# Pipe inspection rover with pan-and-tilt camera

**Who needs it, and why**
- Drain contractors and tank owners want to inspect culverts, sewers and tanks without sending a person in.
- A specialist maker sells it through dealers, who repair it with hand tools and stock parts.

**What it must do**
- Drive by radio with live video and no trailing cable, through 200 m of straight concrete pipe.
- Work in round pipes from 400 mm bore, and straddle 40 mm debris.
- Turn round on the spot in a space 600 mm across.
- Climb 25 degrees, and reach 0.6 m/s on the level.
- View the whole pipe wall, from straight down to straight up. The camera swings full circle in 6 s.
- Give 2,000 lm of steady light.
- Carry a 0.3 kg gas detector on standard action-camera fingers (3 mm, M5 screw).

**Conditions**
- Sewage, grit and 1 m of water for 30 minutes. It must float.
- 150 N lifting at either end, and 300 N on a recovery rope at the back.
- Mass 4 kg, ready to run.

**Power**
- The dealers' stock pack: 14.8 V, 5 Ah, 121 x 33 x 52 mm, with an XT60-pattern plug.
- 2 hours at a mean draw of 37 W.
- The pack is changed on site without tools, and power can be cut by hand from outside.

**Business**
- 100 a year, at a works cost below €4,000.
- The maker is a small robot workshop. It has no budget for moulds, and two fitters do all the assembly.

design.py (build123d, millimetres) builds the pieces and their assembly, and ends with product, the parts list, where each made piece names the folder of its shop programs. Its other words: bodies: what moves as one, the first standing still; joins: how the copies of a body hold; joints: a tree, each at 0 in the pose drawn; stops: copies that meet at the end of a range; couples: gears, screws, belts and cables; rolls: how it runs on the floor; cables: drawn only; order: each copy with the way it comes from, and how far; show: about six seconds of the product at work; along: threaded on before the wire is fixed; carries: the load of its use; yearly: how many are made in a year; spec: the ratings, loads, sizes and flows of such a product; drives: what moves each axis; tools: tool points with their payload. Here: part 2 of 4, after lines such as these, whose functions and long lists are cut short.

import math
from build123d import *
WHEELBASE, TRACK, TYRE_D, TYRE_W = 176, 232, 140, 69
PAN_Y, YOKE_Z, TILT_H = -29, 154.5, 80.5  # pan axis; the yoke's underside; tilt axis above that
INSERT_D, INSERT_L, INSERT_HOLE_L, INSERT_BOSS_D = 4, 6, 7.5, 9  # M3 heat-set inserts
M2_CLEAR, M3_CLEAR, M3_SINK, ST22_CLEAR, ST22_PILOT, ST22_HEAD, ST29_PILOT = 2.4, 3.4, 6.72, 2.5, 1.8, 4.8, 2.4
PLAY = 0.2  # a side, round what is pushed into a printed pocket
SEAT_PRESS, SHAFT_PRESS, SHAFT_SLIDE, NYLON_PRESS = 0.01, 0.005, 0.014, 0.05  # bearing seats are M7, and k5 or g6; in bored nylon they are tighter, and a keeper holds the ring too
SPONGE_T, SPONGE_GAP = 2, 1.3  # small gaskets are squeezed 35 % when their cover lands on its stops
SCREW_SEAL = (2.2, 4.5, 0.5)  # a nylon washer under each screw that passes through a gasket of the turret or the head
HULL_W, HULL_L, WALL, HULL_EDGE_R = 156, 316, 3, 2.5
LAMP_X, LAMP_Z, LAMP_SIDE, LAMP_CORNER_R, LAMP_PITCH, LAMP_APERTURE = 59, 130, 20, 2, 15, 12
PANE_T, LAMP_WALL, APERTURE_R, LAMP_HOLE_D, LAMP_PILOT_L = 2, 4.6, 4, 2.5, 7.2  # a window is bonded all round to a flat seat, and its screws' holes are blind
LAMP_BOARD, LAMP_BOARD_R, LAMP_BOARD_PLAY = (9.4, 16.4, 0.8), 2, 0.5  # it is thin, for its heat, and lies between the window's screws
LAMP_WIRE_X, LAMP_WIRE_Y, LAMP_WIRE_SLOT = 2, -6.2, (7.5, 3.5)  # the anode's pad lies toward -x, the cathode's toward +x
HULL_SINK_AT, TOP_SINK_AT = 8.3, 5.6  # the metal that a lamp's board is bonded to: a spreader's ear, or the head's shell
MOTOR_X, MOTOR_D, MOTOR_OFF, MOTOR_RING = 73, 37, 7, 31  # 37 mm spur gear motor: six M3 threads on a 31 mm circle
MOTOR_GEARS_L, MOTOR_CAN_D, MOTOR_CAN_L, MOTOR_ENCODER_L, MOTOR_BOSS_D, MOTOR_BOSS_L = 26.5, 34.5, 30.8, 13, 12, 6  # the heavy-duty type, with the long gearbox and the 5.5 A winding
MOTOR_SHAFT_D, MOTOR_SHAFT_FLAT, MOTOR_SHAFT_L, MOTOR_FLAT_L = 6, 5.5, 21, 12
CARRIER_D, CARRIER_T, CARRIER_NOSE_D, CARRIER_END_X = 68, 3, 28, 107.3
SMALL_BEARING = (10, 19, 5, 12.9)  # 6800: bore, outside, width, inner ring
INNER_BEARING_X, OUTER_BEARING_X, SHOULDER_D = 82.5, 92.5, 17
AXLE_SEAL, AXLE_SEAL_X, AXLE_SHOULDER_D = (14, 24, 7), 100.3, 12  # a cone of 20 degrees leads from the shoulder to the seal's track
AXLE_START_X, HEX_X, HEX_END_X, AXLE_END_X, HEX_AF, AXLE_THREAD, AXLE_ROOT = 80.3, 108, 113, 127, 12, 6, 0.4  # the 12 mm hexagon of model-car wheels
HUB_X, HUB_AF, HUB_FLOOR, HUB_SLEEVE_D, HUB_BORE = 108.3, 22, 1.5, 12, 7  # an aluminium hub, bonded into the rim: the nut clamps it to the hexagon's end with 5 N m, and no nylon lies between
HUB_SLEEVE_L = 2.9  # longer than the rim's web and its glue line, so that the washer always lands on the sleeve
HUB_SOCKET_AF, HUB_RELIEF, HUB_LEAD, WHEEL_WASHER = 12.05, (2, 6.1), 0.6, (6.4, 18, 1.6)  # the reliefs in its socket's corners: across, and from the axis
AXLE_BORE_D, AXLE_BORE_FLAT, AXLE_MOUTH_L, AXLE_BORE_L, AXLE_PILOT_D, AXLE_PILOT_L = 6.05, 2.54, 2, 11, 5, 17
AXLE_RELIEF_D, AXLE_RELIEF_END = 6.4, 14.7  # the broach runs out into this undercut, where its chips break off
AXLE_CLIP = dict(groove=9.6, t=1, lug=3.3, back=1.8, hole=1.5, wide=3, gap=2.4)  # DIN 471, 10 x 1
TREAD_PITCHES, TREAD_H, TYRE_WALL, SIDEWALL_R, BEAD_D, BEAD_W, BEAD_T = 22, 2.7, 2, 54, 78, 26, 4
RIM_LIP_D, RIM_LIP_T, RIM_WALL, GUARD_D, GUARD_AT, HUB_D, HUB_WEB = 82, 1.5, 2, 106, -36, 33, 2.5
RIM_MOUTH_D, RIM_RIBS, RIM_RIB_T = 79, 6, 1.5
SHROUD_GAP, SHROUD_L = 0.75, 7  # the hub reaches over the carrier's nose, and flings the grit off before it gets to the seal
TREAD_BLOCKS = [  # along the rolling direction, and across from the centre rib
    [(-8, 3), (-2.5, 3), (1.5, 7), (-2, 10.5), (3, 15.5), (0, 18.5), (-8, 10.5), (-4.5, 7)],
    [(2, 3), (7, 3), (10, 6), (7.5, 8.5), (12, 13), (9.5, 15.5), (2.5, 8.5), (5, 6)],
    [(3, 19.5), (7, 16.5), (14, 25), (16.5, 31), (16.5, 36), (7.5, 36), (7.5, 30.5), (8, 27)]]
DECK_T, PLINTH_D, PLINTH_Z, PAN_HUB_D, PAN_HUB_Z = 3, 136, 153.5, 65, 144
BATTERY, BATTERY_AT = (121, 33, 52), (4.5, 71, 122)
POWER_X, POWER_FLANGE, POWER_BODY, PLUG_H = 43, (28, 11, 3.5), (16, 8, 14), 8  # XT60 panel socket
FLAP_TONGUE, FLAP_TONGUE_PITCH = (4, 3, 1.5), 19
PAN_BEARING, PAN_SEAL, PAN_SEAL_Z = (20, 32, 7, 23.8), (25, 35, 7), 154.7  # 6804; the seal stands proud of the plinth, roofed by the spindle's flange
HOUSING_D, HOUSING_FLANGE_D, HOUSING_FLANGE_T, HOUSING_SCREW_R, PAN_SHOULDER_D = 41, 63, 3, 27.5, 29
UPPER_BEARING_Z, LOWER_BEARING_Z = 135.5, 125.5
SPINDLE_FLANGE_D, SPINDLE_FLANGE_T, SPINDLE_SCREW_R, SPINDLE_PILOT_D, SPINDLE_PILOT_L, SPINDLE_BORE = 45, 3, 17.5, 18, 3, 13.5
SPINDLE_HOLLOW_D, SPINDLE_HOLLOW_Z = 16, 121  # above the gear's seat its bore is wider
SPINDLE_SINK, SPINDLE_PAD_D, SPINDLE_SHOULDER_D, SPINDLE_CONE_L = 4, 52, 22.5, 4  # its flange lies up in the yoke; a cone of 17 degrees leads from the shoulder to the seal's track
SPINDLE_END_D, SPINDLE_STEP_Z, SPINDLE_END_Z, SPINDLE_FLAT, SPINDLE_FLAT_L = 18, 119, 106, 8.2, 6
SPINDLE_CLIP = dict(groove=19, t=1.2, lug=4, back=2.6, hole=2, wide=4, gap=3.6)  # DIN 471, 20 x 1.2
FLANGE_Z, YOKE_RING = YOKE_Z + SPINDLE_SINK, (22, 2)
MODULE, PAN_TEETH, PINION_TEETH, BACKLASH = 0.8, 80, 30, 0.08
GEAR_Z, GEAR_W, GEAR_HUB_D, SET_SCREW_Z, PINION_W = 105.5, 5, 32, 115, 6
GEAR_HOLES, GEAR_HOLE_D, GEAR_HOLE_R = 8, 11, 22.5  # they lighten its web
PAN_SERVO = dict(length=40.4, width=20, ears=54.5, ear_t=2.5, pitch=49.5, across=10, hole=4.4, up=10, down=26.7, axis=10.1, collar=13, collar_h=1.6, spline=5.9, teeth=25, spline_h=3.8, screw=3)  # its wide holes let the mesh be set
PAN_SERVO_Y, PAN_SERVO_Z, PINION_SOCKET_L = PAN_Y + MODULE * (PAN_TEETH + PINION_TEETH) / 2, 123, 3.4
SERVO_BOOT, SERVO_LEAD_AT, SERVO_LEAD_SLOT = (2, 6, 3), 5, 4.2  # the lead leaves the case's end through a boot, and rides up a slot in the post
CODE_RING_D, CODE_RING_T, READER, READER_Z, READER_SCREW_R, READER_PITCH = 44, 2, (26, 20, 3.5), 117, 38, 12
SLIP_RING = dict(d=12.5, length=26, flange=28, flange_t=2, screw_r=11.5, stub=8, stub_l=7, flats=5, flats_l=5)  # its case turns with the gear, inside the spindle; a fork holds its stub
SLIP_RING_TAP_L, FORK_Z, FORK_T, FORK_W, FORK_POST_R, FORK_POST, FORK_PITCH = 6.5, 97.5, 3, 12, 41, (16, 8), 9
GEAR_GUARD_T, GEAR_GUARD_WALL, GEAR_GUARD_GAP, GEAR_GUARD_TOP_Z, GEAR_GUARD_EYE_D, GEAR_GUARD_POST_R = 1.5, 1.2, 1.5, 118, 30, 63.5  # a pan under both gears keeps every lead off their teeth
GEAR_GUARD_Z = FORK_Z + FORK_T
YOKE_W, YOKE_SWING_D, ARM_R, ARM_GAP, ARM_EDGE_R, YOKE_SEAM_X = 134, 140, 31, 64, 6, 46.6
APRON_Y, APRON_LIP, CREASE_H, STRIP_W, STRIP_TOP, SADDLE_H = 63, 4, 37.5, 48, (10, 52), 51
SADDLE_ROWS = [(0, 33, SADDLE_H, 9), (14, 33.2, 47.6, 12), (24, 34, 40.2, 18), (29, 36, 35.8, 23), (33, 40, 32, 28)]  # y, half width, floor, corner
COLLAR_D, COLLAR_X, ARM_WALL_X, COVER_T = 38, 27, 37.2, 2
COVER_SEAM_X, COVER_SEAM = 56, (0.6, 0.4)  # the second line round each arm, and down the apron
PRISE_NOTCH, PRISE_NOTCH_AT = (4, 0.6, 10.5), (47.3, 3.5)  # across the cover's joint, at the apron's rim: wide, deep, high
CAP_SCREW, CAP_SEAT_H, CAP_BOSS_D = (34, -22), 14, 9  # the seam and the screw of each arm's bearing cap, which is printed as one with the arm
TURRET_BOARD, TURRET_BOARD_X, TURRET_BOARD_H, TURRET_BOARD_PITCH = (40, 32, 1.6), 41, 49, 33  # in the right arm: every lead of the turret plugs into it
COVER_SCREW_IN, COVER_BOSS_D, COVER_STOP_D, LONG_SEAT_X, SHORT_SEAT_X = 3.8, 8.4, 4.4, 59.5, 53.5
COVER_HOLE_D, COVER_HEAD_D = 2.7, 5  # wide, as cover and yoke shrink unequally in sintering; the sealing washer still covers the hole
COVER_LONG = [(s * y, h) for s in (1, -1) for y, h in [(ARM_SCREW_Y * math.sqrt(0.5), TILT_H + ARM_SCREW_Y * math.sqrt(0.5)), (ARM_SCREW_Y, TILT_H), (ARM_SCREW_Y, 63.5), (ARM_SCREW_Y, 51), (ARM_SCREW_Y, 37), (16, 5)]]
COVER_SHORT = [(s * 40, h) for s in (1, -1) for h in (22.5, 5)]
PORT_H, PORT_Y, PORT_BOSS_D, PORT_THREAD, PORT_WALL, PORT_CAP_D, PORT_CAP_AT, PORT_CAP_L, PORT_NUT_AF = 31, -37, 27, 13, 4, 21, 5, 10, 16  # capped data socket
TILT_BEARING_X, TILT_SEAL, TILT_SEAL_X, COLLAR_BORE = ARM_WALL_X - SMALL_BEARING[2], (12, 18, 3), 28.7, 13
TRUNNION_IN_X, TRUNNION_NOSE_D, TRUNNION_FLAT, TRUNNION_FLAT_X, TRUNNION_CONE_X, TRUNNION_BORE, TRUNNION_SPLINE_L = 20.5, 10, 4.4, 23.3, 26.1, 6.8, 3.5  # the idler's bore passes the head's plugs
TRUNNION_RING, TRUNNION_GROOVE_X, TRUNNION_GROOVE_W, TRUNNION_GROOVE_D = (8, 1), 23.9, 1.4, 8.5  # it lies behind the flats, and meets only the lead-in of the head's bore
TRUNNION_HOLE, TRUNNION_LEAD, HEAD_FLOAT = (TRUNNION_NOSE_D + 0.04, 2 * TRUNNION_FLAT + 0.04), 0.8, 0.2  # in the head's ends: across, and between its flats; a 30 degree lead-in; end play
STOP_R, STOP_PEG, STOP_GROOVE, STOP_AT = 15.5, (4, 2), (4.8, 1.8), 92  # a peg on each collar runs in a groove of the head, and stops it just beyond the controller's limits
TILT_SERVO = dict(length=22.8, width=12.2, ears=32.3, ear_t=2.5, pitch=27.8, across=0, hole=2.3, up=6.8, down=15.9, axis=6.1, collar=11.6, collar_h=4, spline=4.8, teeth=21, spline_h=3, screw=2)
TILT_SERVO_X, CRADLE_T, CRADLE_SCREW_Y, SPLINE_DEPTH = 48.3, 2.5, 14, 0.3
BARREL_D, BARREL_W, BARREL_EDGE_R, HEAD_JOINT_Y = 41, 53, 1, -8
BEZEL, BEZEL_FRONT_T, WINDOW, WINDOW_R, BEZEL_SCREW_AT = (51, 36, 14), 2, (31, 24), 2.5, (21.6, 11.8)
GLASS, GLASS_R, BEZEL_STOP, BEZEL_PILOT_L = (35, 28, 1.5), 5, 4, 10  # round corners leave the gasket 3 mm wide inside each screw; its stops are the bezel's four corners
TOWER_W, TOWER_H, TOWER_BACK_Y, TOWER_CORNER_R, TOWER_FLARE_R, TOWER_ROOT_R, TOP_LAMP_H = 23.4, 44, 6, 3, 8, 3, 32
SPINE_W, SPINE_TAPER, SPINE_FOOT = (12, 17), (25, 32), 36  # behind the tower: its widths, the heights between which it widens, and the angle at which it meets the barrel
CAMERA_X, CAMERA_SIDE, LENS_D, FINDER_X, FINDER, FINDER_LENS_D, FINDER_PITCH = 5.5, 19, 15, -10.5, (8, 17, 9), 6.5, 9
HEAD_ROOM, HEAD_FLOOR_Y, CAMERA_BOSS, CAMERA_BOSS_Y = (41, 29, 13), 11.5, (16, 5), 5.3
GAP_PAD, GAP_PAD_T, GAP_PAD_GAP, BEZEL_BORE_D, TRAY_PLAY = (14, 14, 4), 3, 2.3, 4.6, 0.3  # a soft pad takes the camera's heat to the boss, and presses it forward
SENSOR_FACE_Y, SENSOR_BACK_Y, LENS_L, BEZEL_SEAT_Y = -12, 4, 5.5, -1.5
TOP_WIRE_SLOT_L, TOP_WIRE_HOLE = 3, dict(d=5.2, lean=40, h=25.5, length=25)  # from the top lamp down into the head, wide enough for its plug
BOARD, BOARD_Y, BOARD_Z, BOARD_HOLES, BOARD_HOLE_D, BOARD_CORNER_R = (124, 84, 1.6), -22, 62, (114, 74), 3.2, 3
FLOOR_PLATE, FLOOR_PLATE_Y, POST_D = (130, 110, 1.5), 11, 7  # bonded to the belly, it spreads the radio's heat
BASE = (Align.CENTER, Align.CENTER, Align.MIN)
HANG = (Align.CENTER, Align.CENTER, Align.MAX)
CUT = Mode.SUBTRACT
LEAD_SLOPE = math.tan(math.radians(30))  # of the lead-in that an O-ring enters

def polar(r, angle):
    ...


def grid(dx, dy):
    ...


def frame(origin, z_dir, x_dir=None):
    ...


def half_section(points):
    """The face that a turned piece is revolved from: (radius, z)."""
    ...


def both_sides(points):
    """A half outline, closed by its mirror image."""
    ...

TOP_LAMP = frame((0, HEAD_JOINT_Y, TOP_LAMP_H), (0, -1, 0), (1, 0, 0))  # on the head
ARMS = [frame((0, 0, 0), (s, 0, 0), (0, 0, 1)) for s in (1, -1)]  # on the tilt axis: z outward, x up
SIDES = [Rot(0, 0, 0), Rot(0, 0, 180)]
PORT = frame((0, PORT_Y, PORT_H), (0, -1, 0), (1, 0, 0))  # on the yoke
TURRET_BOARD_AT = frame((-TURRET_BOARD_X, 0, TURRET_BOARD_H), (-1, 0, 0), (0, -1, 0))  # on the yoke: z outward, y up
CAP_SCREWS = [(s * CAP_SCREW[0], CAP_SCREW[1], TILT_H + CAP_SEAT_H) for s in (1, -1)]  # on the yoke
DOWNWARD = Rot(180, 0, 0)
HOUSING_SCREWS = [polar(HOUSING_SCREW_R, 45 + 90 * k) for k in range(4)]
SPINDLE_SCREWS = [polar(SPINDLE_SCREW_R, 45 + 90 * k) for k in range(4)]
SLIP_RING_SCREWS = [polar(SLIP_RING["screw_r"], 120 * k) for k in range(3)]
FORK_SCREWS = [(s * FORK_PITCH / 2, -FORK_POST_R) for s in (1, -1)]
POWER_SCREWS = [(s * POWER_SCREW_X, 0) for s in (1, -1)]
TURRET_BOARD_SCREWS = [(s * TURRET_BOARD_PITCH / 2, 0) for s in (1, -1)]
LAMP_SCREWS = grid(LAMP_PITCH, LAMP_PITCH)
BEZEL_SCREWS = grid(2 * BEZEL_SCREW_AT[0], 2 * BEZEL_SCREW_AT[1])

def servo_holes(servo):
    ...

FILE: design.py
def axle_line():
    """The outside as turned and ground, from the motor's end."""
    seat, track, thread = (SMALL_BEARING[0] + SHAFT_PRESS) / 2, AXLE_SEAL[0] / 2, AXLE_THREAD / 2
    clip, shoulder, seal, wheel, end = (x - AXLE_START_X for x in (INNER_BEARING_X, OUTER_BEARING_X + SMALL_BEARING[2], AXLE_SEAL_X, HEX_END_X, AXLE_END_X))
    groove, gap = AXLE_CLIP["groove"] / 2, AXLE_CLIP["t"] + 0.1
    return [(seat - 0.3, 0), (seat, 0.3), (seat, clip - gap), (groove, clip - gap), (groove, clip), (seat, clip), (seat, shoulder), (AXLE_SHOULDER_D / 2, shoulder), (track, seal),
            (track, wheel - 0.6), (track - 0.6, wheel), (thread + AXLE_ROOT, wheel), (thread, wheel + AXLE_ROOT), (thread, end - 0.7), (thread - 0.7, end)]


def axle_socket():
    with BuildSketch() as socket:
        Circle(AXLE_BORE_D / 2)
        with Locations((0, AXLE_BORE_FLAT)):
            Rectangle(AXLE_BORE_D, 2, align=(Align.CENTER, Align.MIN), mode=CUT)
    return socket.sketch


def make_axle():
    line, pilot, relief, mouth = axle_line(), AXLE_PILOT_D / 2, AXLE_RELIEF_D / 2, AXLE_BORE_D / 2
    with BuildPart() as axle:
        revolve(half_section([(0, AXLE_PILOT_L + 1.5), (pilot, AXLE_PILOT_L), (pilot, AXLE_RELIEF_END), (relief, AXLE_RELIEF_END), (relief, AXLE_BORE_L), (pilot, AXLE_BORE_L),
                              (pilot, AXLE_MOUTH_L), (mouth, AXLE_MOUTH_L), (mouth, 0.4), (mouth + 0.4, 0), *line, (0, line[-1][1])]))
        with BuildSketch(Plane.XY.offset(HEX_X - AXLE_START_X)):
            Circle(HEX_AF)
            RegularPolygon(HEX_AF / 2, 6, major_radius=False, mode=CUT)
        extrude(amount=HEX_END_X - HEX_X, mode=CUT)
        extrude(axle_socket(), amount=AXLE_BORE_L, mode=CUT)  # takes the motor's 6 mm D-shaft
    return axle.part


def make_wheel_hub():
    """z = 0 is its inner face. Its large hexagon drives the rim; its sleeve passes through the rim's web and carries the washer."""
    deep, mouth = HEX_END_X - HUB_X, HUB_SOCKET_AF / 2
    with BuildPart() as hub:
        with BuildSketch():
            RegularPolygon(HUB_AF / 2, 6, major_radius=False)
        extrude(amount=deep + HUB_FLOOR)
        Cylinder(HUB_SLEEVE_D / 2, deep + HUB_FLOOR + HUB_SLEEVE_L, align=BASE)
        Hole(HUB_BORE / 2)
        with BuildSketch():  # takes the axle's 12 mm hexagon
            RegularPolygon(mouth, 6, major_radius=False)
            with PolarLocations(HUB_RELIEF[1], 6):
                Circle(HUB_RELIEF[0] / 2)
        extrude(amount=deep, mode=CUT)
        Cone(mouth + HUB_LEAD, mouth - HUB_LEAD, 2 * HUB_LEAD, align=BASE, mode=CUT)  # lead-in
    return hub.part


def make_rim():
    seat, lip, bead, web, step = BEAD_D / 2, RIM_LIP_D / 2, BEAD_W / 2, HEX_END_X + HUB_FLOOR - TRACK / 2, -BEAD_W / 2 - RIM_WALL
    top, face, hub, mouth, bore = bead + RIM_LIP_T, web + HUB_WEB, HEX_X - TRACK / 2, RIM_MOUTH_D / 2, HUB_SLEEVE_D / 2 + PLAY
    shroud, skirt = CARRIER_NOSE_D / 2 + SHROUD_GAP, mouth + RIM_WALL
    with BuildPart() as rib:  # behind the dish
        with BuildSketch(Plane.XZ):
            Polygon((HUB_D / 2 - 1, hub + 1), (seat - 1, hub + 1), (seat - 1, 8), (29, 5.5), (23, 1.2), (HUB_D / 2 - 1, web + 1), align=None)
        extrude(amount=RIM_RIB_T / 2, both=True)
    with BuildPart() as rim:
        with BuildSketch(Plane.XZ):
            with BuildLine():
                Polyline((mouth, GUARD_AT), (GUARD_D / 2, GUARD_AT), (GUARD_D / 2, GUARD_AT + RIM_WALL), (skirt, GUARD_AT + RIM_WALL), (skirt, -bead - 0.2),  # the guard that shields the carrier
                         (seat, -bead), (seat, bead), (lip, bead + 0.2), (lip, top), (seat - 0.5, top))
                ThreePointArc((seat - 0.5, top), (35, 9), (30, 7))  # the dish falls in two steps
                Line((30, 7), (27.5, 7))
                ThreePointArc((27.5, 7), (22.5, 2.6), (15, face))
                Polyline((15, face), (bore, face), (bore, hub), (shroud, hub), (shroud, hub - SHROUD_L), (HUB_D / 2, hub - SHROUD_L), (HUB_D / 2, web))
                ThreePointArc((HUB_D / 2, web), (23.5, 0.4), (29, 4.6))
                Polyline((29, 4.6), (33, 5), (seat - RIM_WALL, 7), (seat - RIM_WALL, step), (mouth, step), (mouth, GUARD_AT))
            make_face()
        revolve()
        with PolarLocations(0, RIM_RIBS):
            add(rib.part)
        with BuildSketch(Plane.XY.offset(hub)):
            RegularPolygon(HUB_AF / 2 + 0.1, 6, major_radius=False)
        extrude(amount=web - hub, mode=CUT)
        with Locations((0, 0, hub)):
            Cone(HUB_AF / 2 + 1, HUB_AF / 2 - 1, 2, align=BASE, mode=CUT)  # lead-in
    return rim.part


def tread_lug(block):
    """A block of the tread, about its own middle; the shoulder lug wraps round onto the sidewall."""
    top, side = TYRE_D / 2 - 0.15, TYRE_W / 2
    middle = (min(u for u, _ in block) + max(u for u, _ in block)) / 2
    with BuildPart() as lug:
        with BuildSketch(Plane.YZ.offset(SIDEWALL_R - 8)):
            Polygon(*[(u - middle, v) for u, v in block], align=None)
        extrude(amount=30)
        extrude(half_section([(top, 0), (top - 1.8, 23), (top - 5.5, 31), (top - 11, side), (SIDEWALL_R + 0.7, side), (SIDEWALL_R + 0.7, side - 2.5), (59.2, 30.1), (62.9, 26), (64.4, 21), (top - TREAD_H - 1, 0)]),
                amount=15, both=True, mode=Mode.INTERSECT)
    return lug.part.rotate(Axis.Z, math.degrees(middle / top))


def make_tyre():
    seat, bead, lugs = BEAD_D / 2, BEAD_W / 2, [tread_lug(block) for block in TREAD_BLOCKS]
    with BuildPart() as tyre:
        with BuildSketch(Plane.XZ):
            with BuildLine():
                for s in (1, -1):
                    for t, throat, lip in ((0, (46, s * 27), (seat + 2.8, s * bead)), (TYRE_WALL, (47.5, s * 25.5), (seat + 4.6, s * (bead - BEAD_T)))):  # outside, then inside
                        crown, side = TYRE_D / 2 - TREAD_H - t, TYRE_W / 2 - 1.5 - t
                        Line((crown, 0), (crown - 1.6, s * 22))
                        ThreePointArc((crown - 1.6, s * 22), (61.9 - 0.7 * t, s * (29.9 - 0.7 * t)), (SIDEWALL_R, s * side))  # shoulder
                        ThreePointArc((SIDEWALL_R, s * side), throat, lip)  # sidewall
                    Polyline((seat + 2.8, s * bead), (seat, s * bead), (seat, s * (bead - BEAD_T)), (seat + 4.6, s * (bead - BEAD_T)))  # bead
            make_face()
            with Locations((TYRE_D / 2 - 2, 0)):
                Rectangle(4, 2.6)  # centre rib
        revolve()
        with PolarLocations(0, TREAD_PITCHES, start_angle=4):
            add([*lugs, *[lug.rotate(Axis.X, 180).rotate(Axis.Z, 180 / TREAD_PITCHES) for lug in lugs]], clean=False)
    return tyre.part


def make_tyre_foam():
    """Closed-cell insert"""
    half = [(BEAD_D / 2 + 0.5, 8.5), (44.5, 8.5), (48.5, 24.5), (54, 30), (59.5, 28), (63, 21.5), (65, 4)]
    with BuildPart() as foam:
        revolve(half_section([*half, *[(r, -z) for r, z in reversed(half)]]))
    return foam.part


# ================================================================ pan unit (z as in the robot)
def housing_lines():
    """Outside and bore, from the bottom."""
    body, rim, seat, seal = HOUSING_D / 2, HOUSING_FLANGE_D / 2, (PAN_BEARING[1] - SEAT_PRESS) / 2, PAN_SEAL[1] / 2
    under, lower, step = PAN_HUB_Z - HOUSING_FLANGE_T, LOWER_BEARING_Z + PAN_BEARING[2], PAN_SEAL_Z - PAN_SEAL[2]
    outside = [(body - 2, LOWER_BEARING_Z), (body - 1.5, LOWER_BEARING_Z + 0.5), (body - 1.5, under), (rim - 0.4, under), (rim, under + 0.4), (rim, PAN_HUB_Z - 0.4), (rim - 0.4, PAN_HUB_Z),
               (body, PAN_HUB_Z), (body, PAN_SEAL_Z - 1), (body - 0.5, PAN_SEAL_Z)]
    bore = [(seat + 0.3, LOWER_BEARING_Z), (seat, LOWER_BEARING_Z + 0.5), (seat, lower), (PAN_SHOULDER_D / 2, lower), (PAN_SHOULDER_D / 2, UPPER_BEARING_Z), (seat, UPPER_BEARING_Z),
            (seat, step - 0.3), (seat + 0.3, step), (seal, step), (seal, PAN_SEAL_Z - 0.8), (seal + 0.3, PAN_SEAL_Z)]
    return outside, bore


def make_pan_housing():
    outside, bore = housing_lines()
    with BuildPart() as housing:
        revolve(half_section([*outside, *reversed(bore)]))
        with Locations(*[(x, y, PAN_HUB_Z) for x, y in HOUSING_SCREWS]):
            Cylinder(M3_CLEAR / 2, HOUSING_FLANGE_T, align=HANG, mode=CUT)
    return housing.part


def spindle_line():
    """It slides into its bearings by hand, with the turret on it."""
    end, seat, track, rim, pilot = SPINDLE_END_D / 2 - 0.015, (PAN_BEARING[0] - SHAFT_SLIDE) / 2, PAN_SEAL[0] / 2, SPINDLE_FLANGE_D / 2, SPINDLE_PILOT_D / 2
    groove, clip, shoulder, under, top = SPINDLE_CLIP["groove"] / 2, LOWER_BEARING_Z - SPINDLE_CLIP["t"] - 0.1, UPPER_BEARING_Z + PAN_BEARING[2], FLANGE_Z - SPINDLE_FLANGE_T, FLANGE_Z + SPINDLE_PILOT_L
    return [(end - 0.5, SPINDLE_END_Z), (end, SPINDLE_END_Z + 0.5), (end, SPINDLE_STEP_Z), (seat - 0.4, SPINDLE_STEP_Z), (seat, SPINDLE_STEP_Z + 1), (seat, clip), (groove, clip), (groove, LOWER_BEARING_Z),
            (seat, LOWER_BEARING_Z), (seat, shoulder), (SPINDLE_SHOULDER_D / 2, shoulder), (track, shoulder + SPINDLE_CONE_L), (track, under), (rim - 0.4, under), (rim, under + 0.4), (rim, FLANGE_Z - 0.4),
            (rim - 0.4, FLANGE_Z), (pilot, FLANGE_Z), (pilot, top - 0.4), (pilot - 0.4, top)]


def make_pan_spindle():
    line, bore, hollow = spindle_line(), SPINDLE_BORE / 2, SPINDLE_HOLLOW_D / 2
    top = line[-1][1]
    with BuildPart() as spindle:
        revolve(half_section([*line, (hollow + 0.3, top), (hollow, top - 0.3), (hollow, SPINDLE_HOLLOW_Z), (bore, SPINDLE_HOLLOW_Z), (bore, SPINDLE_END_Z + 0.6), (bore + 0.6, SPINDLE_END_Z)]))
        with Locations((-SPINDLE_FLAT, 0, SET_SCREW_Z)):
            Box(4, SPINDLE_END_D, SPINDLE_FLAT_L, align=(Align.MAX, Align.CENTER, Align.CENTER), mode=CUT)  # flat for the gear's set screw
        with Locations(*[Pos(x, y, FLANGE_Z - SPINDLE_FLANGE_T) * DOWNWARD for x, y in SPINDLE_SCREWS]):
            CounterSinkHole(M3_CLEAR / 2, M3_SINK / 2, SPINDLE_FLANGE_T, 90)
    return spindle.part


def gear_outline(teeth, turn):
    """Involute teeth, 20 degrees; a tooth points at the angle turn."""
    pitch = MODULE * teeth / 2
    base, root, tip = pitch * math.cos(math.radians(20)), pitch - 1.25 * MODULE, pitch + MODULE
    involute = lambda r: math.degrees(math.tan(a := math.acos(min(base / r, 1))) - a)
    half = lambda r: math.degrees((math.pi * MODULE / 2 - BACKLASH) / 2 / pitch) + involute(pitch) - involute(r)
    radii = (root, pitch - 0.2 * MODULE, tip)
    with BuildSketch() as outline:
        with BuildLine():
            for k in range(teeth):
                at = turn + 360 / teeth * k
                for s in (-1, 1):
                    ThreePointArc(*[polar(r, at + s * half(r)) for r in radii])
                Line(polar(tip, at - half(tip)), polar(tip, at + half(tip)))
                Line(polar(root, at + half(root)), polar(root, at + 360 / teeth - half(root)))
        make_face()
    return outline.sketch


def spline_outline(servo, play=0):
    """A hobby servo's output spline."""
    tip, n = servo["spline"] / 2 + play, servo["teeth"]
    with BuildSketch() as outline:
        Polygon(*[polar(tip - SPLINE_DEPTH * (k % 2), 180 / n * k) for k in range(2 * n)], align=None)
    return outline.sketch


def make_pan_gear():
    with BuildPart() as gear:
        extrude(gear_outline(PAN_TEETH, 0), amount=GEAR_W)
        Cylinder(GEAR_HUB_D / 2, SPINDLE_STEP_Z - GEAR_Z, align=BASE)
        Hole(SPINDLE_END_D / 2)
        chamfer(gear.edges().group_by(Axis.Z)[-1], 0.4)
        with Locations(frame((0, 0, SET_SCREW_Z - GEAR_Z), (-1, 0, 0))):
            Cylinder(2, GEAR_HUB_D / 2, align=BASE, mode=CUT)  # tapped M4
        with Locations(*SLIP_RING_SCREWS):
            Cylinder(1, SLIP_RING_TAP_L, align=BASE, mode=CUT)  # tapped M2
        with PolarLocations(GEAR_HOLE_R, GEAR_HOLES):
            Hole(GEAR_HOLE_D / 2)
    return gear.part


def gear_guard_outline(gap):
    """Round the tips of both gears."""
    with BuildSketch() as outline:
        for y, teeth in ((0, PAN_TEETH), (PAN_SERVO_Y - PAN_Y, PINION_TEETH)):
            with Locations((0, y)):
                Circle(MODULE * (teeth / 2 + 1) + gap)
    return outline.sketch


def make_gear_guard():
    """z = 0 is its underside, on the pan axis."""
    servo_z, reader_z = PAN_SERVO_Z - PAN_SERVO["up"] - 0.5, READER_Z - READER[2] - 3
    with BuildPart() as guard:
        extrude(gear_guard_outline(GEAR_GUARD_GAP + GEAR_GUARD_WALL), amount=GEAR_GUARD_TOP_Z - GEAR_GUARD_Z)
        with BuildSketch():  # ears for the deck's two posts
            with Locations((0, -FORK_POST_R - FORK_POST[1] / 2)):
                RectangleRounded(FORK_POST[0], 2 * FORK_POST[1], 2, align=(Align.CENTER, Align.MIN))
            SlotCenterPoint((0, GEAR_GUARD_POST_R - POST_D / 2), (0, GEAR_GUARD_POST_R), POST_D + 2)
        extrude(amount=GEAR_GUARD_T)
        extrude(Plane.XY.offset(GEAR_GUARD_T) * gear_guard_outline(GEAR_GUARD_GAP), amount=GEAR_GUARD_TOP_Z - GEAR_GUARD_Z, mode=CUT)
        with Locations((0, PAN_SERVO_Y - PAN_Y, servo_z - GEAR_GUARD_Z)):  # the servo and the encoder's reader reach over its wall
            Box(2 * PAN_SERVO["length"], PAN_SERVO["width"] + 2, 10, align=BASE, mode=CUT)
        with Locations((READER_SCREW_R, 0, reader_z - GEAR_GUARD_Z)):
            Box(READER[0], READER[1] + 2, 10, align=BASE, mode=CUT)
        Hole(GEAR_GUARD_EYE_D / 2)
        with Locations(*FORK_SCREWS, (0, GEAR_GUARD_POST_R)):
            Hole(M3_CLEAR / 2)
    return guard.part


def make_slip_ring_fork():
    """It holds the slip ring's stub by its flats, and lets it float."""
    with BuildPart() as fork:
        with BuildSketch():
            with Locations((0, SLIP_RING["stub"] / 2)):
                RectangleRounded(FORK_W, FORK_POST_R + SLIP_RING["stub"] / 2, 2, align=(Align.CENTER, Align.MAX))
            with Locations((0, -FORK_POST_R)):
                RectangleRounded(*FORK_POST, 2)
            with Locations((0, -SLIP_RING["stub"] / 2 - 1)):
                Rectangle(SLIP_RING["flats"] + PLAY / 2, 2 * SLIP_RING["stub"], align=(Align.CENTER, Align.MIN), mode=CUT)
            with Locations(*FORK_SCREWS):
                Circle(M3_CLEAR / 2, mode=CUT)
        extrude(amount=FORK_T)
    return fork.part


# ================================================================ yoke
def yoke_profile(inset=0):
    """Seen along the tilt axis: a round-topped arm on a sloping apron."""
    with BuildSketch() as profile:
        Polygon(*both_sides([(APRON_Y, 0), (APRON_Y, APRON_LIP), (ARM_R, CREASE_H), (ARM_R, TILT_H)]), align=None)
        with Locations((0, TILT_H)):
            Circle(ARM_R)
        if inset:
            offset(amount=-inset, kind=Kind.INTERSECTION)
    return profile.sketch


def arm_room():
    """What is hollow in an arm and its cover: all but the wall and the screws' bosses."""
    with BuildSketch() as room:
        add(yoke_profile(WALL))
        with Locations(*COVER_LONG, *COVER_SHORT):
            Circle(COVER_BOSS_D / 2, mode=CUT)
    return room.sketch


def saddle_gap():
    """The U between the arms, which opens toward both faces."""
    rows = [(-y, *rest) for y, *rest in reversed(SADDLE_ROWS[1:])] + SADDLE_ROWS
    with BuildPart() as gap:
        for y, half, floor, corner in rows:
            with BuildSketch(Plane.XZ.offset(y)) as section:
                with Locations((0, floor)):
                    Rectangle(2 * half, 2 * TILT_H, align=(Align.CENTER, Align.MIN))
                fillet(section.vertices().group_by(Axis.Y)[0], corner)
        loft()
    return gap.part


def collar_bore():
    """The seats of a tilt seal and its bearing, each with a lead-in; z is the distance from the head's middle."""
    seal, seat = TILT_SEAL[1] / 2, (SMALL_BEARING[1] - NYLON_PRESS) / 2
    with BuildPart() as bore:
        revolve(half_section([(0, COLLAR_X), (COLLAR_BORE / 2, COLLAR_X), (COLLAR_BORE / 2, TILT_SEAL_X), (seal, TILT_SEAL_X), (seal, TILT_BEARING_X - 0.4), (seal + 0.15, TILT_BEARING_X),
                              (seat, TILT_BEARING_X), (seat, ARM_WALL_X - 0.5), (seat + 0.4, ARM_WALL_X), (0, ARM_WALL_X)]))
    return bore.part


def prise_notches():
    """Either side of the left cover's joint, in the apron's round face."""
    (wide, deep, high), (x, h) = PRISE_NOTCH, PRISE_NOTCH_AT
    with BuildPart() as notches:
        with Locations((x, 0, h)):
            Box(wide, YOKE_SWING_D, high, align=BASE)
        Cylinder(YOKE_SWING_D / 2 - deep, TILT_H, align=BASE, mode=CUT)
    return notches.part

def make_yoke():
    with BuildPart() as base:
        with BuildSketch(Plane.YZ):
            Polygon(*both_sides([(APRON_Y, 0), (APRON_Y, APRON_LIP), (ARM_R, CREASE_H), (ARM_R, TILT_H - 10)]), align=None)
        extrude(amount=ARM_GAP / 2 + ARM_EDGE_R + 2, both=True)
        with BuildSketch(Plane.YZ):  # the apron's middle strip lies lower
            for s in (1, -1):
                Polygon(*[(s * y, h) for y, h in ((APRON_Y, APRON_LIP), (APRON_Y, STRIP_TOP[1]), STRIP_TOP)][::s], align=None)
        extrude(amount=STRIP_W / 2, both=True, mode=CUT)
        add(saddle_gap(), mode=CUT)
    with BuildPart() as arm:
        with BuildSketch(Plane.YZ.offset(ARM_GAP / 2)):
            with Locations((0, TILT_H)):
                SlotCenterPoint((0, -TILT_H / 2 + 10), (0, 0), 2 * ARM_R)
        extrude(amount=YOKE_SEAM_X - ARM_GAP / 2)
        fillet(arm.faces().sort_by(Axis.X)[0].edges(), ARM_EDGE_R)
        with BuildSketch(Plane.YZ.offset(ARM_GAP / 2 + ARM_EDGE_R + 1)):
            add(yoke_profile())
        extrude(amount=YOKE_SEAM_X - ARM_GAP / 2 - ARM_EDGE_R - 1)
        split(bisect_by=Plane.XY, keep=Keep.TOP)
        with Locations(frame((COLLAR_X, 0, TILT_H), (1, 0, 0))):
            Cone(COLLAR_D / 2, COLLAR_D / 2 + 3, ARM_GAP / 2 - COLLAR_X, align=BASE)
    with BuildPart() as seam:  # the cap's seam, level with the tilt axis
        with BuildSketch(Plane.XY.offset(TILT_H)):
            with Locations((ARM_GAP / 2 - 1, -COLLAR_D / 2 - 4)):
                Rectangle(YOKE_SEAM_X - ARM_GAP / 2 - 1, ARM_R, align=(Align.MIN, Align.MAX))
            with Locations((ARM_GAP / 2 + COVER_SEAM[1], 0)):
                RectangleRounded(ARM_R, 2 * (ARM_R - COVER_SEAM[1]), ARM_EDGE_R - COVER_SEAM[1], align=(Align.MIN, Align.CENTER), mode=CUT)
        extrude(amount=COVER_SEAM[0] / 2, both=True)
        mirror(about=Plane.YZ)
    with BuildPart() as room:
        with BuildSketch(Plane.YZ):
            with BuildLine():
                eaves = both_sides([(ARM_R - 8, CREASE_H - 2), (APRON_Y - 6, WALL + 1.5), (APRON_Y - 6, WALL)])
                Polyline(*eaves)
                ThreePointArc(eaves[-1], (0, SADDLE_H - WALL), eaves[0])
            make_face()
        extrude(amount=ARM_WALL_X, both=True)
        with BuildSketch(Plane.YZ.offset(ARM_WALL_X), Plane.YZ.offset(-YOKE_SEAM_X)):
            add(arm_room())
        extrude(amount=YOKE_SEAM_X - ARM_WALL_X)
        Cylinder(YOKE_SWING_D / 2 - WALL, 2 * TILT_H, align=BASE, mode=Mode.INTERSECT)
        Cylinder(SPINDLE_PAD_D / 2, SPINDLE_SINK + INSERT_HOLE_L + 1.5, align=BASE, mode=CUT)  # pad for the spindle
        with Locations(*[TURRET_BOARD_AT * Pos(x, y, 0) for x, y in TURRET_BOARD_SCREWS]):
            Cylinder(3, TURRET_BOARD_X - ARM_GAP / 2, align=HANG, mode=CUT)  # posts for the turret's board
        with Locations(*[(x, y, h - 3) for x, y, h in CAP_SCREWS]):
            Cylinder(CAP_BOSS_D / 2, ARM_R, align=BASE, mode=CUT)  # behind the caps' screws
        with Locations(PORT * Pos(0, 0, PORT_CAP_AT + PORT_CAP_L)):
            Cylinder(PORT_BOSS_D / 2 + 1, PORT_CAP_AT + PORT_CAP_L + PORT_WALL, align=HANG, mode=CUT)
    with BuildPart() as yoke:
        add(base.part)
        with Locations(*SIDES):
            add(arm.part)
        Cylinder(YOKE_SWING_D / 2, 2 * TILT_H, align=BASE, mode=Mode.INTERSECT)
        with Locations(PORT):
            Cylinder(PORT_BOSS_D / 2, 22, align=HANG)
        add(room.part, mode=CUT)
        add(seam.part, mode=CUT)
        with Locations(*SIDES):
            add(prise_notches(), mode=CUT)
        with Locations(*CAP_SCREWS):
            Cylinder(ST22_HEAD / 2, ARM_R, align=BASE, mode=CUT)
            Cylinder(ST22_PILOT / 2, 7.5, align=HANG, mode=CUT)
        with Locations(PORT):
            Cylinder(PORT_CAP_D / 2 + 1, 20, align=BASE, mode=CUT)
            Cylinder(PORT_THREAD / 2 + PLAY, PORT_WALL, align=HANG, mode=CUT)
        with BuildSketch(Plane(PORT).offset(-PORT_WALL)):  # keeps the socket's nut from turning
            RegularPolygon(PORT_NUT_AF / 2 + PLAY, 6, major_radius=False)
        extrude(amount=-20, mode=CUT)
        Cylinder(SPINDLE_FLANGE_D / 2 + 0.5, SPINDLE_SINK, align=BASE, mode=CUT)
        with Locations((0, 0, SPINDLE_SINK)):
            Cylinder(SPINDLE_PILOT_D / 2 + 0.1, INSERT_HOLE_L + 2, align=BASE, mode=CUT)
            with Locations(*SPINDLE_SCREWS):
                Cylinder(INSERT_D / 2, INSERT_HOLE_L, align=BASE, mode=CUT)
        with BuildSketch(Plane.XY.offset(SPINDLE_SINK)):  # O-ring groove
            Circle(YOKE_RING[0] / 2 + 2.7)
            Circle(YOKE_RING[0] / 2, mode=CUT)
        extrude(amount=1.5, mode=CUT)
        with Locations(*[Pos(0, 0, TILT_H) * side for side in ARMS]):
            add(collar_bore(), mode=CUT)
        with Locations(*[frame((s * COLLAR_X, STOP_R, TILT_H), (-s, 0, 0)) for s in (1, -1)]):
            Cylinder(STOP_PEG[0] / 2, STOP_PEG[1], align=BASE)
        with Locations(*[TURRET_BOARD_AT * Pos(x, y, 0) for x, y in TURRET_BOARD_SCREWS]):
            Cylinder(ST22_PILOT / 2, 6, align=HANG, mode=CUT)
        with Locations(*[side * frame((ARM_WALL_X, s * CRADLE_SCREW_Y, TILT_H), (1, 0, 0)) for side in SIDES for s in (1, -1)]):
            Cylinder(ST22_PILOT / 2, 7.7, align=HANG, mode=CUT)
        with Locations(*[side * frame((YOKE_SEAM_X, y, h), (1, 0, 0)) for side in SIDES for y, h in COVER_LONG + COVER_SHORT]):
            Cylinder(ST22_PILOT / 2, 7, align=HANG, mode=CUT)
    return yoke.part


def make_yoke_cover():
    inside = YOKE_SEAM_X + SPONGE_GAP
    with BuildPart() as room:
        with BuildSketch(Plane.YZ.offset(inside)):
            add(arm_room())
        extrude(amount=YOKE_W / 2 - COVER_T - 2 - inside)
        with BuildSketch(Plane.YZ.offset(inside)):
            with Locations((0, TILT_H / 2 + 6)):
                SlotCenterToCenter(TILT_H - 12, 2 * (ARM_R - 8), rotation=90)
            with Locations((0, 10)):
                Rectangle(2 * ARM_R, 2 * ARM_R, align=(Align.CENTER, Align.MAX), mode=CUT)
        extrude(amount=YOKE_W / 2 - COVER_T - inside)
        Cylinder(YOKE_SWING_D / 2 - WALL + 0.5, 2 * TILT_H, align=BASE, mode=Mode.INTERSECT)
    with BuildSketch() as under_seam:
        add(yoke_profile(COVER_SEAM[1]))
        Rectangle(2 * APRON_Y, APRON_LIP)
        Rectangle(2 * math.sqrt((YOKE_SWING_D / 2 - COVER_SEAM[1]) ** 2 - COVER_SEAM_X**2), 4 * TILT_H, mode=Mode.INTERSECT)
    with BuildPart() as cover:
        with BuildSketch(Plane.YZ.offset(inside)):
            add(yoke_profile())
        extrude(amount=YOKE_W / 2 - inside)
        fillet([e for e in cover.faces().sort_by(Axis.X)[-1].edges() if e.center().Z > APRON_LIP], ARM_EDGE_R - 1)
        Cylinder(YOKE_SWING_D / 2, 2 * TILT_H, align=BASE, mode=Mode.INTERSECT)
        with BuildSketch(Plane.YZ.offset(COVER_SEAM_X)):
            add(yoke_profile())
            add(under_seam.sketch, mode=CUT)
        extrude(amount=COVER_SEAM[0] / 2, both=True, mode=CUT)
        add(prise_notches(), mode=CUT)
        add(room.part, mode=CUT)
        with Locations(*[frame((inside, y, h), (1, 0, 0)) for y, h in COVER_LONG + COVER_SHORT]):
            Cylinder(COVER_STOP_D / 2, SPONGE_GAP, align=HANG)  # stops that limit the gasket's squeeze
        for spots, seat in ((COVER_LONG, LONG_SEAT_X), (COVER_SHORT, SHORT_SEAT_X)):
            with Locations(*[frame((seat, y, h), (1, 0, 0)) for y, h in spots]):
                Cylinder(COVER_HEAD_D / 2, 15, align=BASE, mode=CUT)
                Cylinder(COVER_HOLE_D / 2, 15, align=HANG, mode=CUT)
    return cover.part


def make_cover_gasket():
    reach = math.sqrt((YOKE_SWING_D / 2) ** 2 - (YOKE_SEAM_X + SPONGE_GAP) ** 2)
    with BuildSketch() as opening:
        add(arm_room())
        Rectangle(2 * reach - 8, 4 * TILT_H, mode=Mode.INTERSECT)
    with BuildPart() as gasket:
        with BuildSketch():
            add(yoke_profile())
            Rectangle(2 * reach, 4 * TILT_H, mode=Mode.INTERSECT)
            add(opening.sketch.faces().sort_by(SortBy.AREA)[-1], mode=CUT)
            with Locations(*COVER_LONG, *COVER_SHORT):
                Circle(COVER_STOP_D / 2, mode=CUT)
        extrude(amount=SPONGE_T)
    return gasket.part


def keeper_plate(hole_d):
    """Lies on the arm's wall, x up, and holds a tilt bearing's outer ring."""
    with BuildSketch() as plate:
        SlotCenterToCenter(2 * CRADLE_SCREW_Y, 9, rotation=90)
        Circle(12)
        with GridLocations(0, 2 * CRADLE_SCREW_Y, 1, 2):
            Circle(hole_d / 2, mode=CUT)
    return plate.sketch


def make_bearing_keeper():
    """It shuts the idler trunnion in, and its rounded throat leads the head's wires out."""
    with BuildPart() as keeper:
        extrude(keeper_plate(ST22_CLEAR), amount=CRADLE_T)
        Hole(TRUNNION_BORE / 2 + PLAY)
        fillet(keeper.edges(Select.LAST).group_by(Axis.Z)[-1], 1.5)
        Cylinder(SHOULDER_D / 2 - 0.5, 2 * PLAY, align=BASE, mode=CUT)
    return keeper.part


def make_servo_cradle():
    """The bearing's keeper, with two posts for the tilt servo. Its holes are wide: the spline centres it, and then it is screwed tight."""
    holes, high = servo_holes(TILT_SERVO), TILT_SERVO_X - TILT_SERVO["ear_t"] - ARM_WALL_X
    with BuildPart() as cradle:
        extrude(keeper_plate(M3_CLEAR), amount=CRADLE_T)
        Hole(SHOULDER_D / 2 - 0.5)
        with BuildSketch():
            with Locations(((holes[0][0] + holes[1][0]) / 2, 0)):
                RectangleRounded(TILT_SERVO["ears"] + 2, TILT_SERVO["width"] + 2, 2)
            Circle(SHOULDER_D / 2 + 1, mode=CUT)
        extrude(amount=CRADLE_T)
        with Locations(*[(x + math.copysign(0.4, x), y, CRADLE_T - 1) for x, y in holes]):
            Box(5.2, TILT_SERVO["width"] - 2, high - CRADLE_T + 1, align=BASE)
        with Locations(*[(x, y, high) for x, y in holes]):
            Cylinder(ST22_PILOT / 2, 8, align=HANG, mode=CUT)
    return cradle.part


def make_turret_board():
    with BuildPart() as board:
        with BuildSketch():
            RectangleRounded(*TURRET_BOARD[:2], BOARD_CORNER_R)
            with Locations(*TURRET_BOARD_SCREWS):
                Circle(ST22_CLEAR / 2, mode=CUT)
        extrude(amount=TURRET_BOARD[2])
    return board.part


def trunnion_line():
    """From the inner end; z is the distance from the head's middle. It goes in with its bearing on, and a cone of 22 degrees opens the seal's lip."""
    nose, track, seat, ring = TRUNNION_NOSE_D / 2, TILT_SEAL[0] / 2, (SMALL_BEARING[0] + SHAFT_PRESS) / 2, TRUNNION_GROOVE_X + TRUNNION_GROOVE_W
    return [(nose - 0.4, TRUNNION_IN_X), (nose, TRUNNION_IN_X + 0.4), (nose, TRUNNION_GROOVE_X), (TRUNNION_GROOVE_D / 2, TRUNNION_GROOVE_X), (TRUNNION_GROOVE_D / 2, ring), (nose, ring),
            (nose, TRUNNION_CONE_X), (track, TILT_SEAL_X - 0.1), (track, TILT_BEARING_X), (seat, TILT_BEARING_X), (seat, ARM_WALL_X - 0.3), (seat - 0.3, ARM_WALL_X)]


def trunnion(bore_d):
    line = trunnion_line()
    with BuildPart() as pin:
        revolve(half_section([*line, (bore_d / 2 + 0.3, line[-1][1]), (bore_d / 2, line[-1][1] - 0.3), (bore_d / 2, TRUNNION_IN_X + 0.3), (bore_d / 2 + 0.3, TRUNNION_IN_X)]))
        with Locations(*[side * Pos(TRUNNION_FLAT, 0, TRUNNION_FLAT_X) for side in SIDES]):
            Box(3, 12, 10, align=(Align.MIN, Align.CENTER, Align.MAX), mode=CUT)  # two flats key it to the head
    return pin.part


def make_idler_trunnion():
    return trunnion(TRUNNION_BORE)


def make_drive_trunnion():
    with BuildPart() as pin:
        add(trunnion(TILT_SERVO["spline"] - 2 * SPLINE_DEPTH))
        extrude(Plane.XY.offset(trunnion_line()[-1][1]) * spline_outline(TILT_SERVO, 0.02), amount=-TRUNNION_SPLINE_L, mode=CUT)  # the 21-tooth spline of a micro servo
    return pin.part


# ================================================================ camera head
def trunnion_hole():
    with BuildSketch() as hole:
        Circle(TRUNNION_HOLE[0] / 2)
        Rectangle(2 * TRUNNION_HOLE[0], TRUNNION_HOLE[1], mode=Mode.INTERSECT)
    return hole.sketch


def tower_outline():
    """Seen from the front: the lamp's tower on its flared foot."""
    barrel, foot = BARREL_D / 2, TOWER_W / 2 + TOWER_FLARE_R
    with BuildSketch() as outline:
        with Locations((0, TOWER_H)):
            RectangleRounded(TOWER_W, TOWER_H, TOWER_CORNER_R, align=(Align.CENTER, Align.MAX))
        Rectangle(2 * foot, barrel + TOWER_FLARE_R, align=(Align.CENTER, Align.MIN))
        with Locations(*[(s * foot, barrel + TOWER_FLARE_R) for s in (1, -1)]):
            Circle(TOWER_FLARE_R, mode=CUT)
    return outline.sketch


def spine_outline():
    """Seen from behind, the left half from the top down."""
    return [(SPINE_W[1] / 2, TOWER_H), (SPINE_W[1] / 2, SPINE_TAPER[1]), (SPINE_W[0] / 2, SPINE_TAPER[0]), (SPINE_W[0] / 2, 0)]


def tower_root():
    """(y, z) of the middle of the blend between the tower's back and the barrel."""
    y = TOWER_BACK_Y + TOWER_ROOT_R
    return y, math.sqrt((BARREL_D / 2 + TOWER_ROOT_R) ** 2 - y**2)


def stop_sweep():
    """Half the angle between the ends of a stop's groove."""
    return STOP_AT - math.degrees((STOP_GROOVE[0] - STOP_PEG[0]) / 2 / STOP_R)


def top_wire_hole():
    """z runs down the hole, from where its axis meets the front face."""
    lean, y = TOP_WIRE_HOLE["lean"], HEAD_JOINT_Y + TOP_SINK_AT
    return frame((0, y, TOP_WIRE_HOLE["h"]), (0, *polar(1, lean - 90)), (1, 0, 0)) * Pos(0, 0, -TOP_SINK_AT / math.sin(math.radians(lean)))


def make_head_shell():
    """Aluminium: it is the heat sink of the camera and of the top lamp."""
    barrel, front, root = BARREL_D / 2, Plane.XZ.offset(-HEAD_JOINT_Y), tower_root()
    with BuildPart() as tower:
        extrude(front * tower_outline(), amount=-barrel)
        with BuildSketch(Plane.YZ):
            Polygon((HEAD_JOINT_Y, 0), (0, 0), root, (TOWER_BACK_Y, root[1]), (TOWER_BACK_Y, TOWER_H), (HEAD_JOINT_Y, TOWER_H), align=None)
            with Locations(root):
                Circle(TOWER_ROOT_R, mode=CUT)
        extrude(amount=BARREL_W / 2, both=True, mode=Mode.INTERSECT)
    with BuildPart() as spine:
        with BuildSketch(Plane.YZ):
            Polygon((0, 0), polar(barrel, SPINE_FOOT), (TOWER_BACK_Y, TOWER_H), (0, TOWER_H), align=None)
        extrude(amount=SPINE_W[1], both=True)
        extrude(half_section(both_sides(spine_outline())), amount=barrel, both=True, mode=Mode.INTERSECT)
    with BuildSketch() as groove:
        SlotArc(CenterArc((0, 0), STOP_R, -stop_sweep(), 2 * stop_sweep(), mode=Mode.PRIVATE), STOP_GROOVE[0])
        with Locations((STOP_R, 0)):
            Rectangle(STOP_GROOVE[0], barrel, align=(Align.CENTER, Align.MAX))  # the peg's way in, and the groove's drain
    with BuildPart() as shell:
        Cylinder(barrel, BARREL_W, rotation=(0, 90, 0))
        fillet(shell.edges().filter_by(GeomType.CIRCLE), BARREL_EDGE_R)
        add([tower.part, spine.part])
        split(bisect_by=front, keep=Keep.BOTTOM)
        with BuildSketch(front):
            RectangleRounded(*HEAD_ROOM)
        extrude(amount=HEAD_JOINT_Y - HEAD_FLOOR_Y, mode=CUT)
        with BuildSketch(Plane.XZ.offset(-HEAD_FLOOR_Y)):  # the boss behind the camera
            with Locations((CAMERA_X, 0)):
                RectangleRounded(CAMERA_BOSS[0], *CAMERA_BOSS)
        extrude(amount=HEAD_FLOOR_Y - CAMERA_BOSS_Y)
        with BuildSketch(Plane.XZ.offset(-CAMERA_BOSS_Y)):  # the gap pad's pocket
            with Locations((CAMERA_X, 0)):
                RectangleRounded(GAP_PAD[0] + PLAY, GAP_PAD[1] + PLAY, GAP_PAD[2])
        extrude(amount=CAMERA_BOSS_Y - SENSOR_BACK_Y - GAP_PAD_GAP, mode=CUT)
        with BuildSketch(Plane(TOP_LAMP)):
            RectangleRounded(LAMP_SIDE + 2 * PLAY, LAMP_SIDE + 2 * PLAY, LAMP_CORNER_R)
        extrude(amount=-PANE_T, mode=CUT)
        with BuildSketch(Plane(TOP_LAMP)):
            RectangleRounded(LAMP_BOARD[0] + 2 * LAMP_BOARD_PLAY, LAMP_BOARD[1] + 2 * PLAY, LAMP_BOARD_R)
        extrude(amount=-TOP_SINK_AT, mode=CUT)
        with BuildSketch(Plane(TOP_LAMP)):
            with Locations((0, LAMP_WIRE_Y)):
                SlotOverall(*LAMP_WIRE_SLOT)
        extrude(amount=-TOP_SINK_AT - TOP_WIRE_SLOT_L, mode=CUT)
        with Locations(*[TOP_LAMP * Pos(x, y, 0) for x, y in LAMP_SCREWS]):
            Cylinder(1, LAMP_PILOT_L + 1, align=HANG, mode=CUT)  # tapped M2
        with Locations(top_wire_hole()):
            Cylinder(TOP_WIRE_HOLE["d"] / 2, TOP_WIRE_HOLE["length"], align=BASE, mode=CUT)
        for s in (1, -1):
            extrude(Plane.YZ.offset(s * BARREL_W / 2) * groove.sketch, amount=-s * STOP_GROOVE[1], mode=CUT)
            extrude(Plane.YZ.offset(s * BARREL_W / 2) * trunnion_hole(), amount=-s * (BARREL_W / 2 - TRUNNION_IN_X + 2), mode=CUT)
        with Locations(*[side * Pos(0, 0, BARREL_W / 2) for side in ARMS]):
            Cylinder(TRUNNION_HOLE[0] / 2, BARREL_W / 2 - TRUNNION_FLAT_X + HEAD_FLOAT, align=HANG, mode=CUT)
            Cone(TRUNNION_HOLE[0] / 2, TRUNNION_HOLE[0] / 2 + TRUNNION_LEAD * LEAD_SLOPE, TRUNNION_LEAD, align=HANG, mode=CUT)
        with Locations(*[frame((x, BEZEL_SEAT_Y, z), (0, 1, 0)) for x, z in BEZEL_SCREWS]):
            Cylinder(BEZEL_BORE_D / 2, barrel, align=BASE, mode=CUT)
            Cylinder(ST22_CLEAR / 2, barrel, align=HANG, mode=CUT)
    return shell.part


def glass_outline(play=0):
    with BuildSketch() as outline:
        RectangleRounded(GLASS[0] + 2 * play, GLASS[1] + 2 * play, GLASS_R + play)
    return outline.sketch


def between_stops(play=0):
    """A square on its point, which cuts the bezel's corners off."""
    with BuildSketch() as room:
        RegularPolygon((BEZEL[0] + BEZEL[1]) / 2 - BEZEL_STOP - play, 4)
    return room.sketch


def make_bezel():
    """z = 0 is the head's joint; the gasket lies between."""
    with BuildPart() as bezel:
        with BuildSketch():
            RectangleRounded(*BEZEL[:2], 1.2)
        extrude(amount=BEZEL[2])
        chamfer(bezel.edges().group_by(Axis.Z)[-1], 0.6)
        with BuildSketch():
            RectangleRounded(*WINDOW, WINDOW_R)
        extrude(amount=BEZEL[2], mode=CUT)
        chamfer(bezel.faces().sort_by(Axis.Z)[-1].inner_wires()[0].edges(), 1.2)
        extrude(glass_outline(PLAY), amount=BEZEL[2] - BEZEL_FRONT_T, mode=CUT)
        extrude(between_stops(), amount=SPONGE_GAP, mode=CUT)  # the corners that are left limit the gasket's squeeze
        with Locations(*BEZEL_SCREWS):
            Cylinder(ST22_PILOT / 2, BEZEL_PILOT_L, align=BASE, mode=CUT)
    return bezel.part


def make_bezel_gasket():
    """All of it lies between the bezel's land and the shell's, and it hugs the screws."""
    with BuildPart() as gasket:
        with BuildSketch():
            Rectangle(*BEZEL[:2])
            add(between_stops(2 * PLAY), mode=Mode.INTERSECT)
            add(glass_outline(PLAY), mode=CUT)
            RectangleRounded(*HEAD_ROOM, mode=CUT)
            with Locations(*BEZEL_SCREWS):
                Circle(SCREW_SEAL[0] / 2, mode=CUT)
        extrude(amount=SPONGE_T)
    return gasket.part


def make_gap_pad():
    with BuildPart() as pad:
        with BuildSketch():
            RectangleRounded(*GAP_PAD)
        extrude(amount=GAP_PAD_T)
    return pad.part


def make_sensor_tray():
    """z = 0 is the head's joint; the gap pad presses the camera and the tray forward against the glass."""
    deep = HEAD_JOINT_Y - SENSOR_FACE_Y
    with BuildPart() as tray:
        extrude(Plane.XY.offset(TRAY_PLAY) * glass_outline(), amount=BEZEL[2] - BEZEL_FRONT_T - GLASS[2] - TRAY_PLAY)
        with Locations((CAMERA_X, 0)):
            Box(CAMERA_SIDE + 2 * PLAY, CAMERA_SIDE + 2 * PLAY, deep, align=BASE, mode=CUT)
            Hole(LENS_D / 2 + 0.5)
        with Locations((FINDER_X, 0)):
            Box(FINDER[0] + 2 * PLAY, FINDER[1] + 2 * PLAY, deep, align=BASE, mode=CUT)
            with GridLocations(0, FINDER_PITCH, 1, 2):
                Hole(FINDER_LENS_D / 2 + PLAY)
    return tray.part


def make_main_board():
    with BuildPart() as board:
        with BuildSketch():
            RectangleRounded(*BOARD[:2], BOARD_CORNER_R)
            with Locations(*grid(*BOARD_HOLES)):
                Circle(BOARD_HOLE_D / 2, mode=CUT)
        extrude(amount=BOARD[2])
    return board.part


# ================================================================ bought units
def make_gear_motor():
    back = -MOTOR_GEARS_L - MOTOR_CAN_L
    with BuildPart() as motor:
        with Locations((0, -MOTOR_OFF, 0)):
            Cylinder(MOTOR_D / 2, MOTOR_GEARS_L, align=HANG)
            Cylinder(MOTOR_CAN_D / 2, -back, align=HANG)
            with Locations((0, 0, back)):
                Cylinder(5, 2.5, align=HANG)
            with Locations((0, 0, back - 2.5)):
                Cylinder(MOTOR_CAN_D / 2 - 1, 1.6, align=HANG)  # Hall encoder's board
                Cylinder(7, MOTOR_ENCODER_L - 2.5, align=HANG)  # its magnet
                with Locations((0, -11, 0)):
                    Box(15, 6, 7, align=HANG)  # keyed six-way socket
            with PolarLocations(MOTOR_RING / 2, 6, 30):
                Cylinder(1.5, 4, align=HANG, mode=CUT)
        Cylinder(MOTOR_BOSS_D / 2, MOTOR_BOSS_L, align=BASE)
        Cylinder(MOTOR_SHAFT_D / 2 + 0.03, 2 * MOTOR_BOSS_L, mode=CUT)
    return motor.part


def make_motor_shaft():
    with BuildPart() as shaft:
        with Locations((0, 0, MOTOR_SHAFT_L)):
            Cylinder(MOTOR_SHAFT_D / 2, MOTOR_SHAFT_L + MOTOR_BOSS_L - 0.1, align=HANG)
        chamfer(shaft.edges().group_by(Axis.Z)[-1], 0.5)
        with Locations((0, MOTOR_SHAFT_FLAT - MOTOR_SHAFT_D / 2, MOTOR_SHAFT_L)):
            Box(MOTOR_SHAFT_D, 2, MOTOR_FLAT_L, align=(Align.CENTER, Align.MIN, Align.MAX), mode=CUT)
    return shaft.part


def servo_case(servo):
    """z = 0 is the underside of its ears; the output turns about z."""
    middle = servo["axis"] - servo["length"] / 2
    with BuildPart() as case:
        with BuildSketch(Plane.XY.offset(-servo["down"])):
            with Locations((middle, 0)):
                RectangleRounded(servo["length"], servo["width"], 1)
        extrude(amount=servo["down"] + servo["up"])
        with BuildSketch():
            with Locations((middle, 0)):
                RectangleRounded(servo["ears"], servo["width"], 1)
            with Locations(*servo_holes(servo)):
                Circle(servo["hole"] / 2, mode=CUT)
        extrude(amount=servo["ear_t"])
        with Locations((0, 0, servo["up"])):
            Cylinder(servo["collar"] / 2, servo["collar_h"], align=BASE)
        with Locations((0, 0, servo["up"] + servo["collar_h"])):
            Cylinder(servo["spline"] / 2 + 0.03, 4, align=HANG, mode=CUT)
    return case.part


def make_pan_servo():
    with BuildPart() as servo:
        add(servo_case(PAN_SERVO))
        with Locations((PAN_SERVO["axis"], 0, SERVO_LEAD_AT - PAN_SERVO["down"])):
            Box(*SERVO_BOOT, align=(Align.MIN, Align.CENTER, Align.CENTER))
    return servo.part


def servo_output(servo):
    collar = servo["up"] + servo["collar_h"]
    with BuildPart() as output:
        with Locations((0, 0, collar)):
            Cylinder(servo["spline"] / 2, 3.95, align=HANG)
        extrude(Plane.XY.offset(collar) * spline_outline(servo), amount=servo["spline_h"])
        with Locations((0, 0, collar + servo["spline_h"])):
            Cylinder(servo["screw"] / 2, 5, align=HANG, mode=CUT)
    return output.part


def make_pan_pinion():
    with BuildPart() as pinion:
        extrude(gear_outline(PINION_TEETH, 0), amount=PINION_W)
        Hole(M3_CLEAR / 2)
        extrude(spline_outline(PAN_SERVO, 0.02), amount=PINION_SOCKET_L, mode=CUT)  # the 25-tooth spline of a standard servo
    return pinion.part


def make_slip_ring_case():
    """z = 0 is the face of its flange that lies on the gear."""
    with BuildPart() as case:
        Cylinder(SLIP_RING["d"] / 2, SLIP_RING["length"], align=BASE)
        Cylinder(SLIP_RING["flange"] / 2, SLIP_RING["flange_t"], align=HANG)
        Cylinder(SLIP_RING["stub"] / 2 + 0.03, 2 * (SLIP_RING["length"] - 4), mode=CUT)
        with Locations(*SLIP_RING_SCREWS):
            Hole(M2_CLEAR / 2)
    return case.part


def make_slip_ring_stub():
    end = -SLIP_RING["flange_t"] - SLIP_RING["stub_l"]
    with BuildPart() as stub:
        with Locations((0, 0, end)):
            Cylinder(SLIP_RING["stub"] / 2, SLIP_RING["length"] - 4.05 - end, align=BASE)
            with GridLocations(SLIP_RING["flats"] + 2, 0, 2, 1):
                Box(2, SLIP_RING["stub"], SLIP_RING["flats_l"], align=BASE, mode=CUT)
    return stub.part


def make_battery():
    with BuildPart() as pack:
        Box(*BATTERY, align=BASE)
        fillet(pack.edges(), 2)
    return pack.part


def make_power_socket():
    with BuildPart() as socket:
        with BuildSketch():
            RectangleRounded(*POWER_FLANGE[:2], 2.5)
        extrude(amount=POWER_FLANGE[2])
        Box(*POWER_BODY, align=HANG)
        with Locations((0, 0, POWER_FLANGE[2])):
            Box(POWER_BODY[0] - 2, POWER_BODY[1] - 2, 7, align=HANG, mode=CUT)
        with Locations(*POWER_SCREWS):
            Hole(ST22_CLEAR / 2)
        with Locations(*[(s * FLAP_TONGUE_PITCH / 2, POWER_FLANGE[1] / 2, POWER_FLANGE[2] / 2) for s in (1, -1)]):
            Box(FLAP_TONGUE[0] - 0.06, FLAP_TONGUE[1], FLAP_TONGUE[2] - 0.06, align=(Align.CENTER, Align.MAX, Align.CENTER), mode=CUT)  # for the flap's tongues
    return socket.part


def make_power_plug():
    with BuildPart() as plug:
        with BuildSketch():
            RectangleRounded(*POWER_BODY[:2], 1.5)
        extrude(amount=PLUG_H)
        chamfer(plug.edges().group_by(Axis.Z)[-1], 0.5)
        with Locations((0, 0, PLUG_H / 2)):
            with GridLocations(0, POWER_BODY[1], 1, 2):
                Box(POWER_BODY[0] / 2, 1, PLUG_H / 2, mode=CUT)  # finger grips
        Box(POWER_BODY[0] - 1.94, POWER_BODY[1] - 1.94, 6.5, align=HANG)
    return plug.part
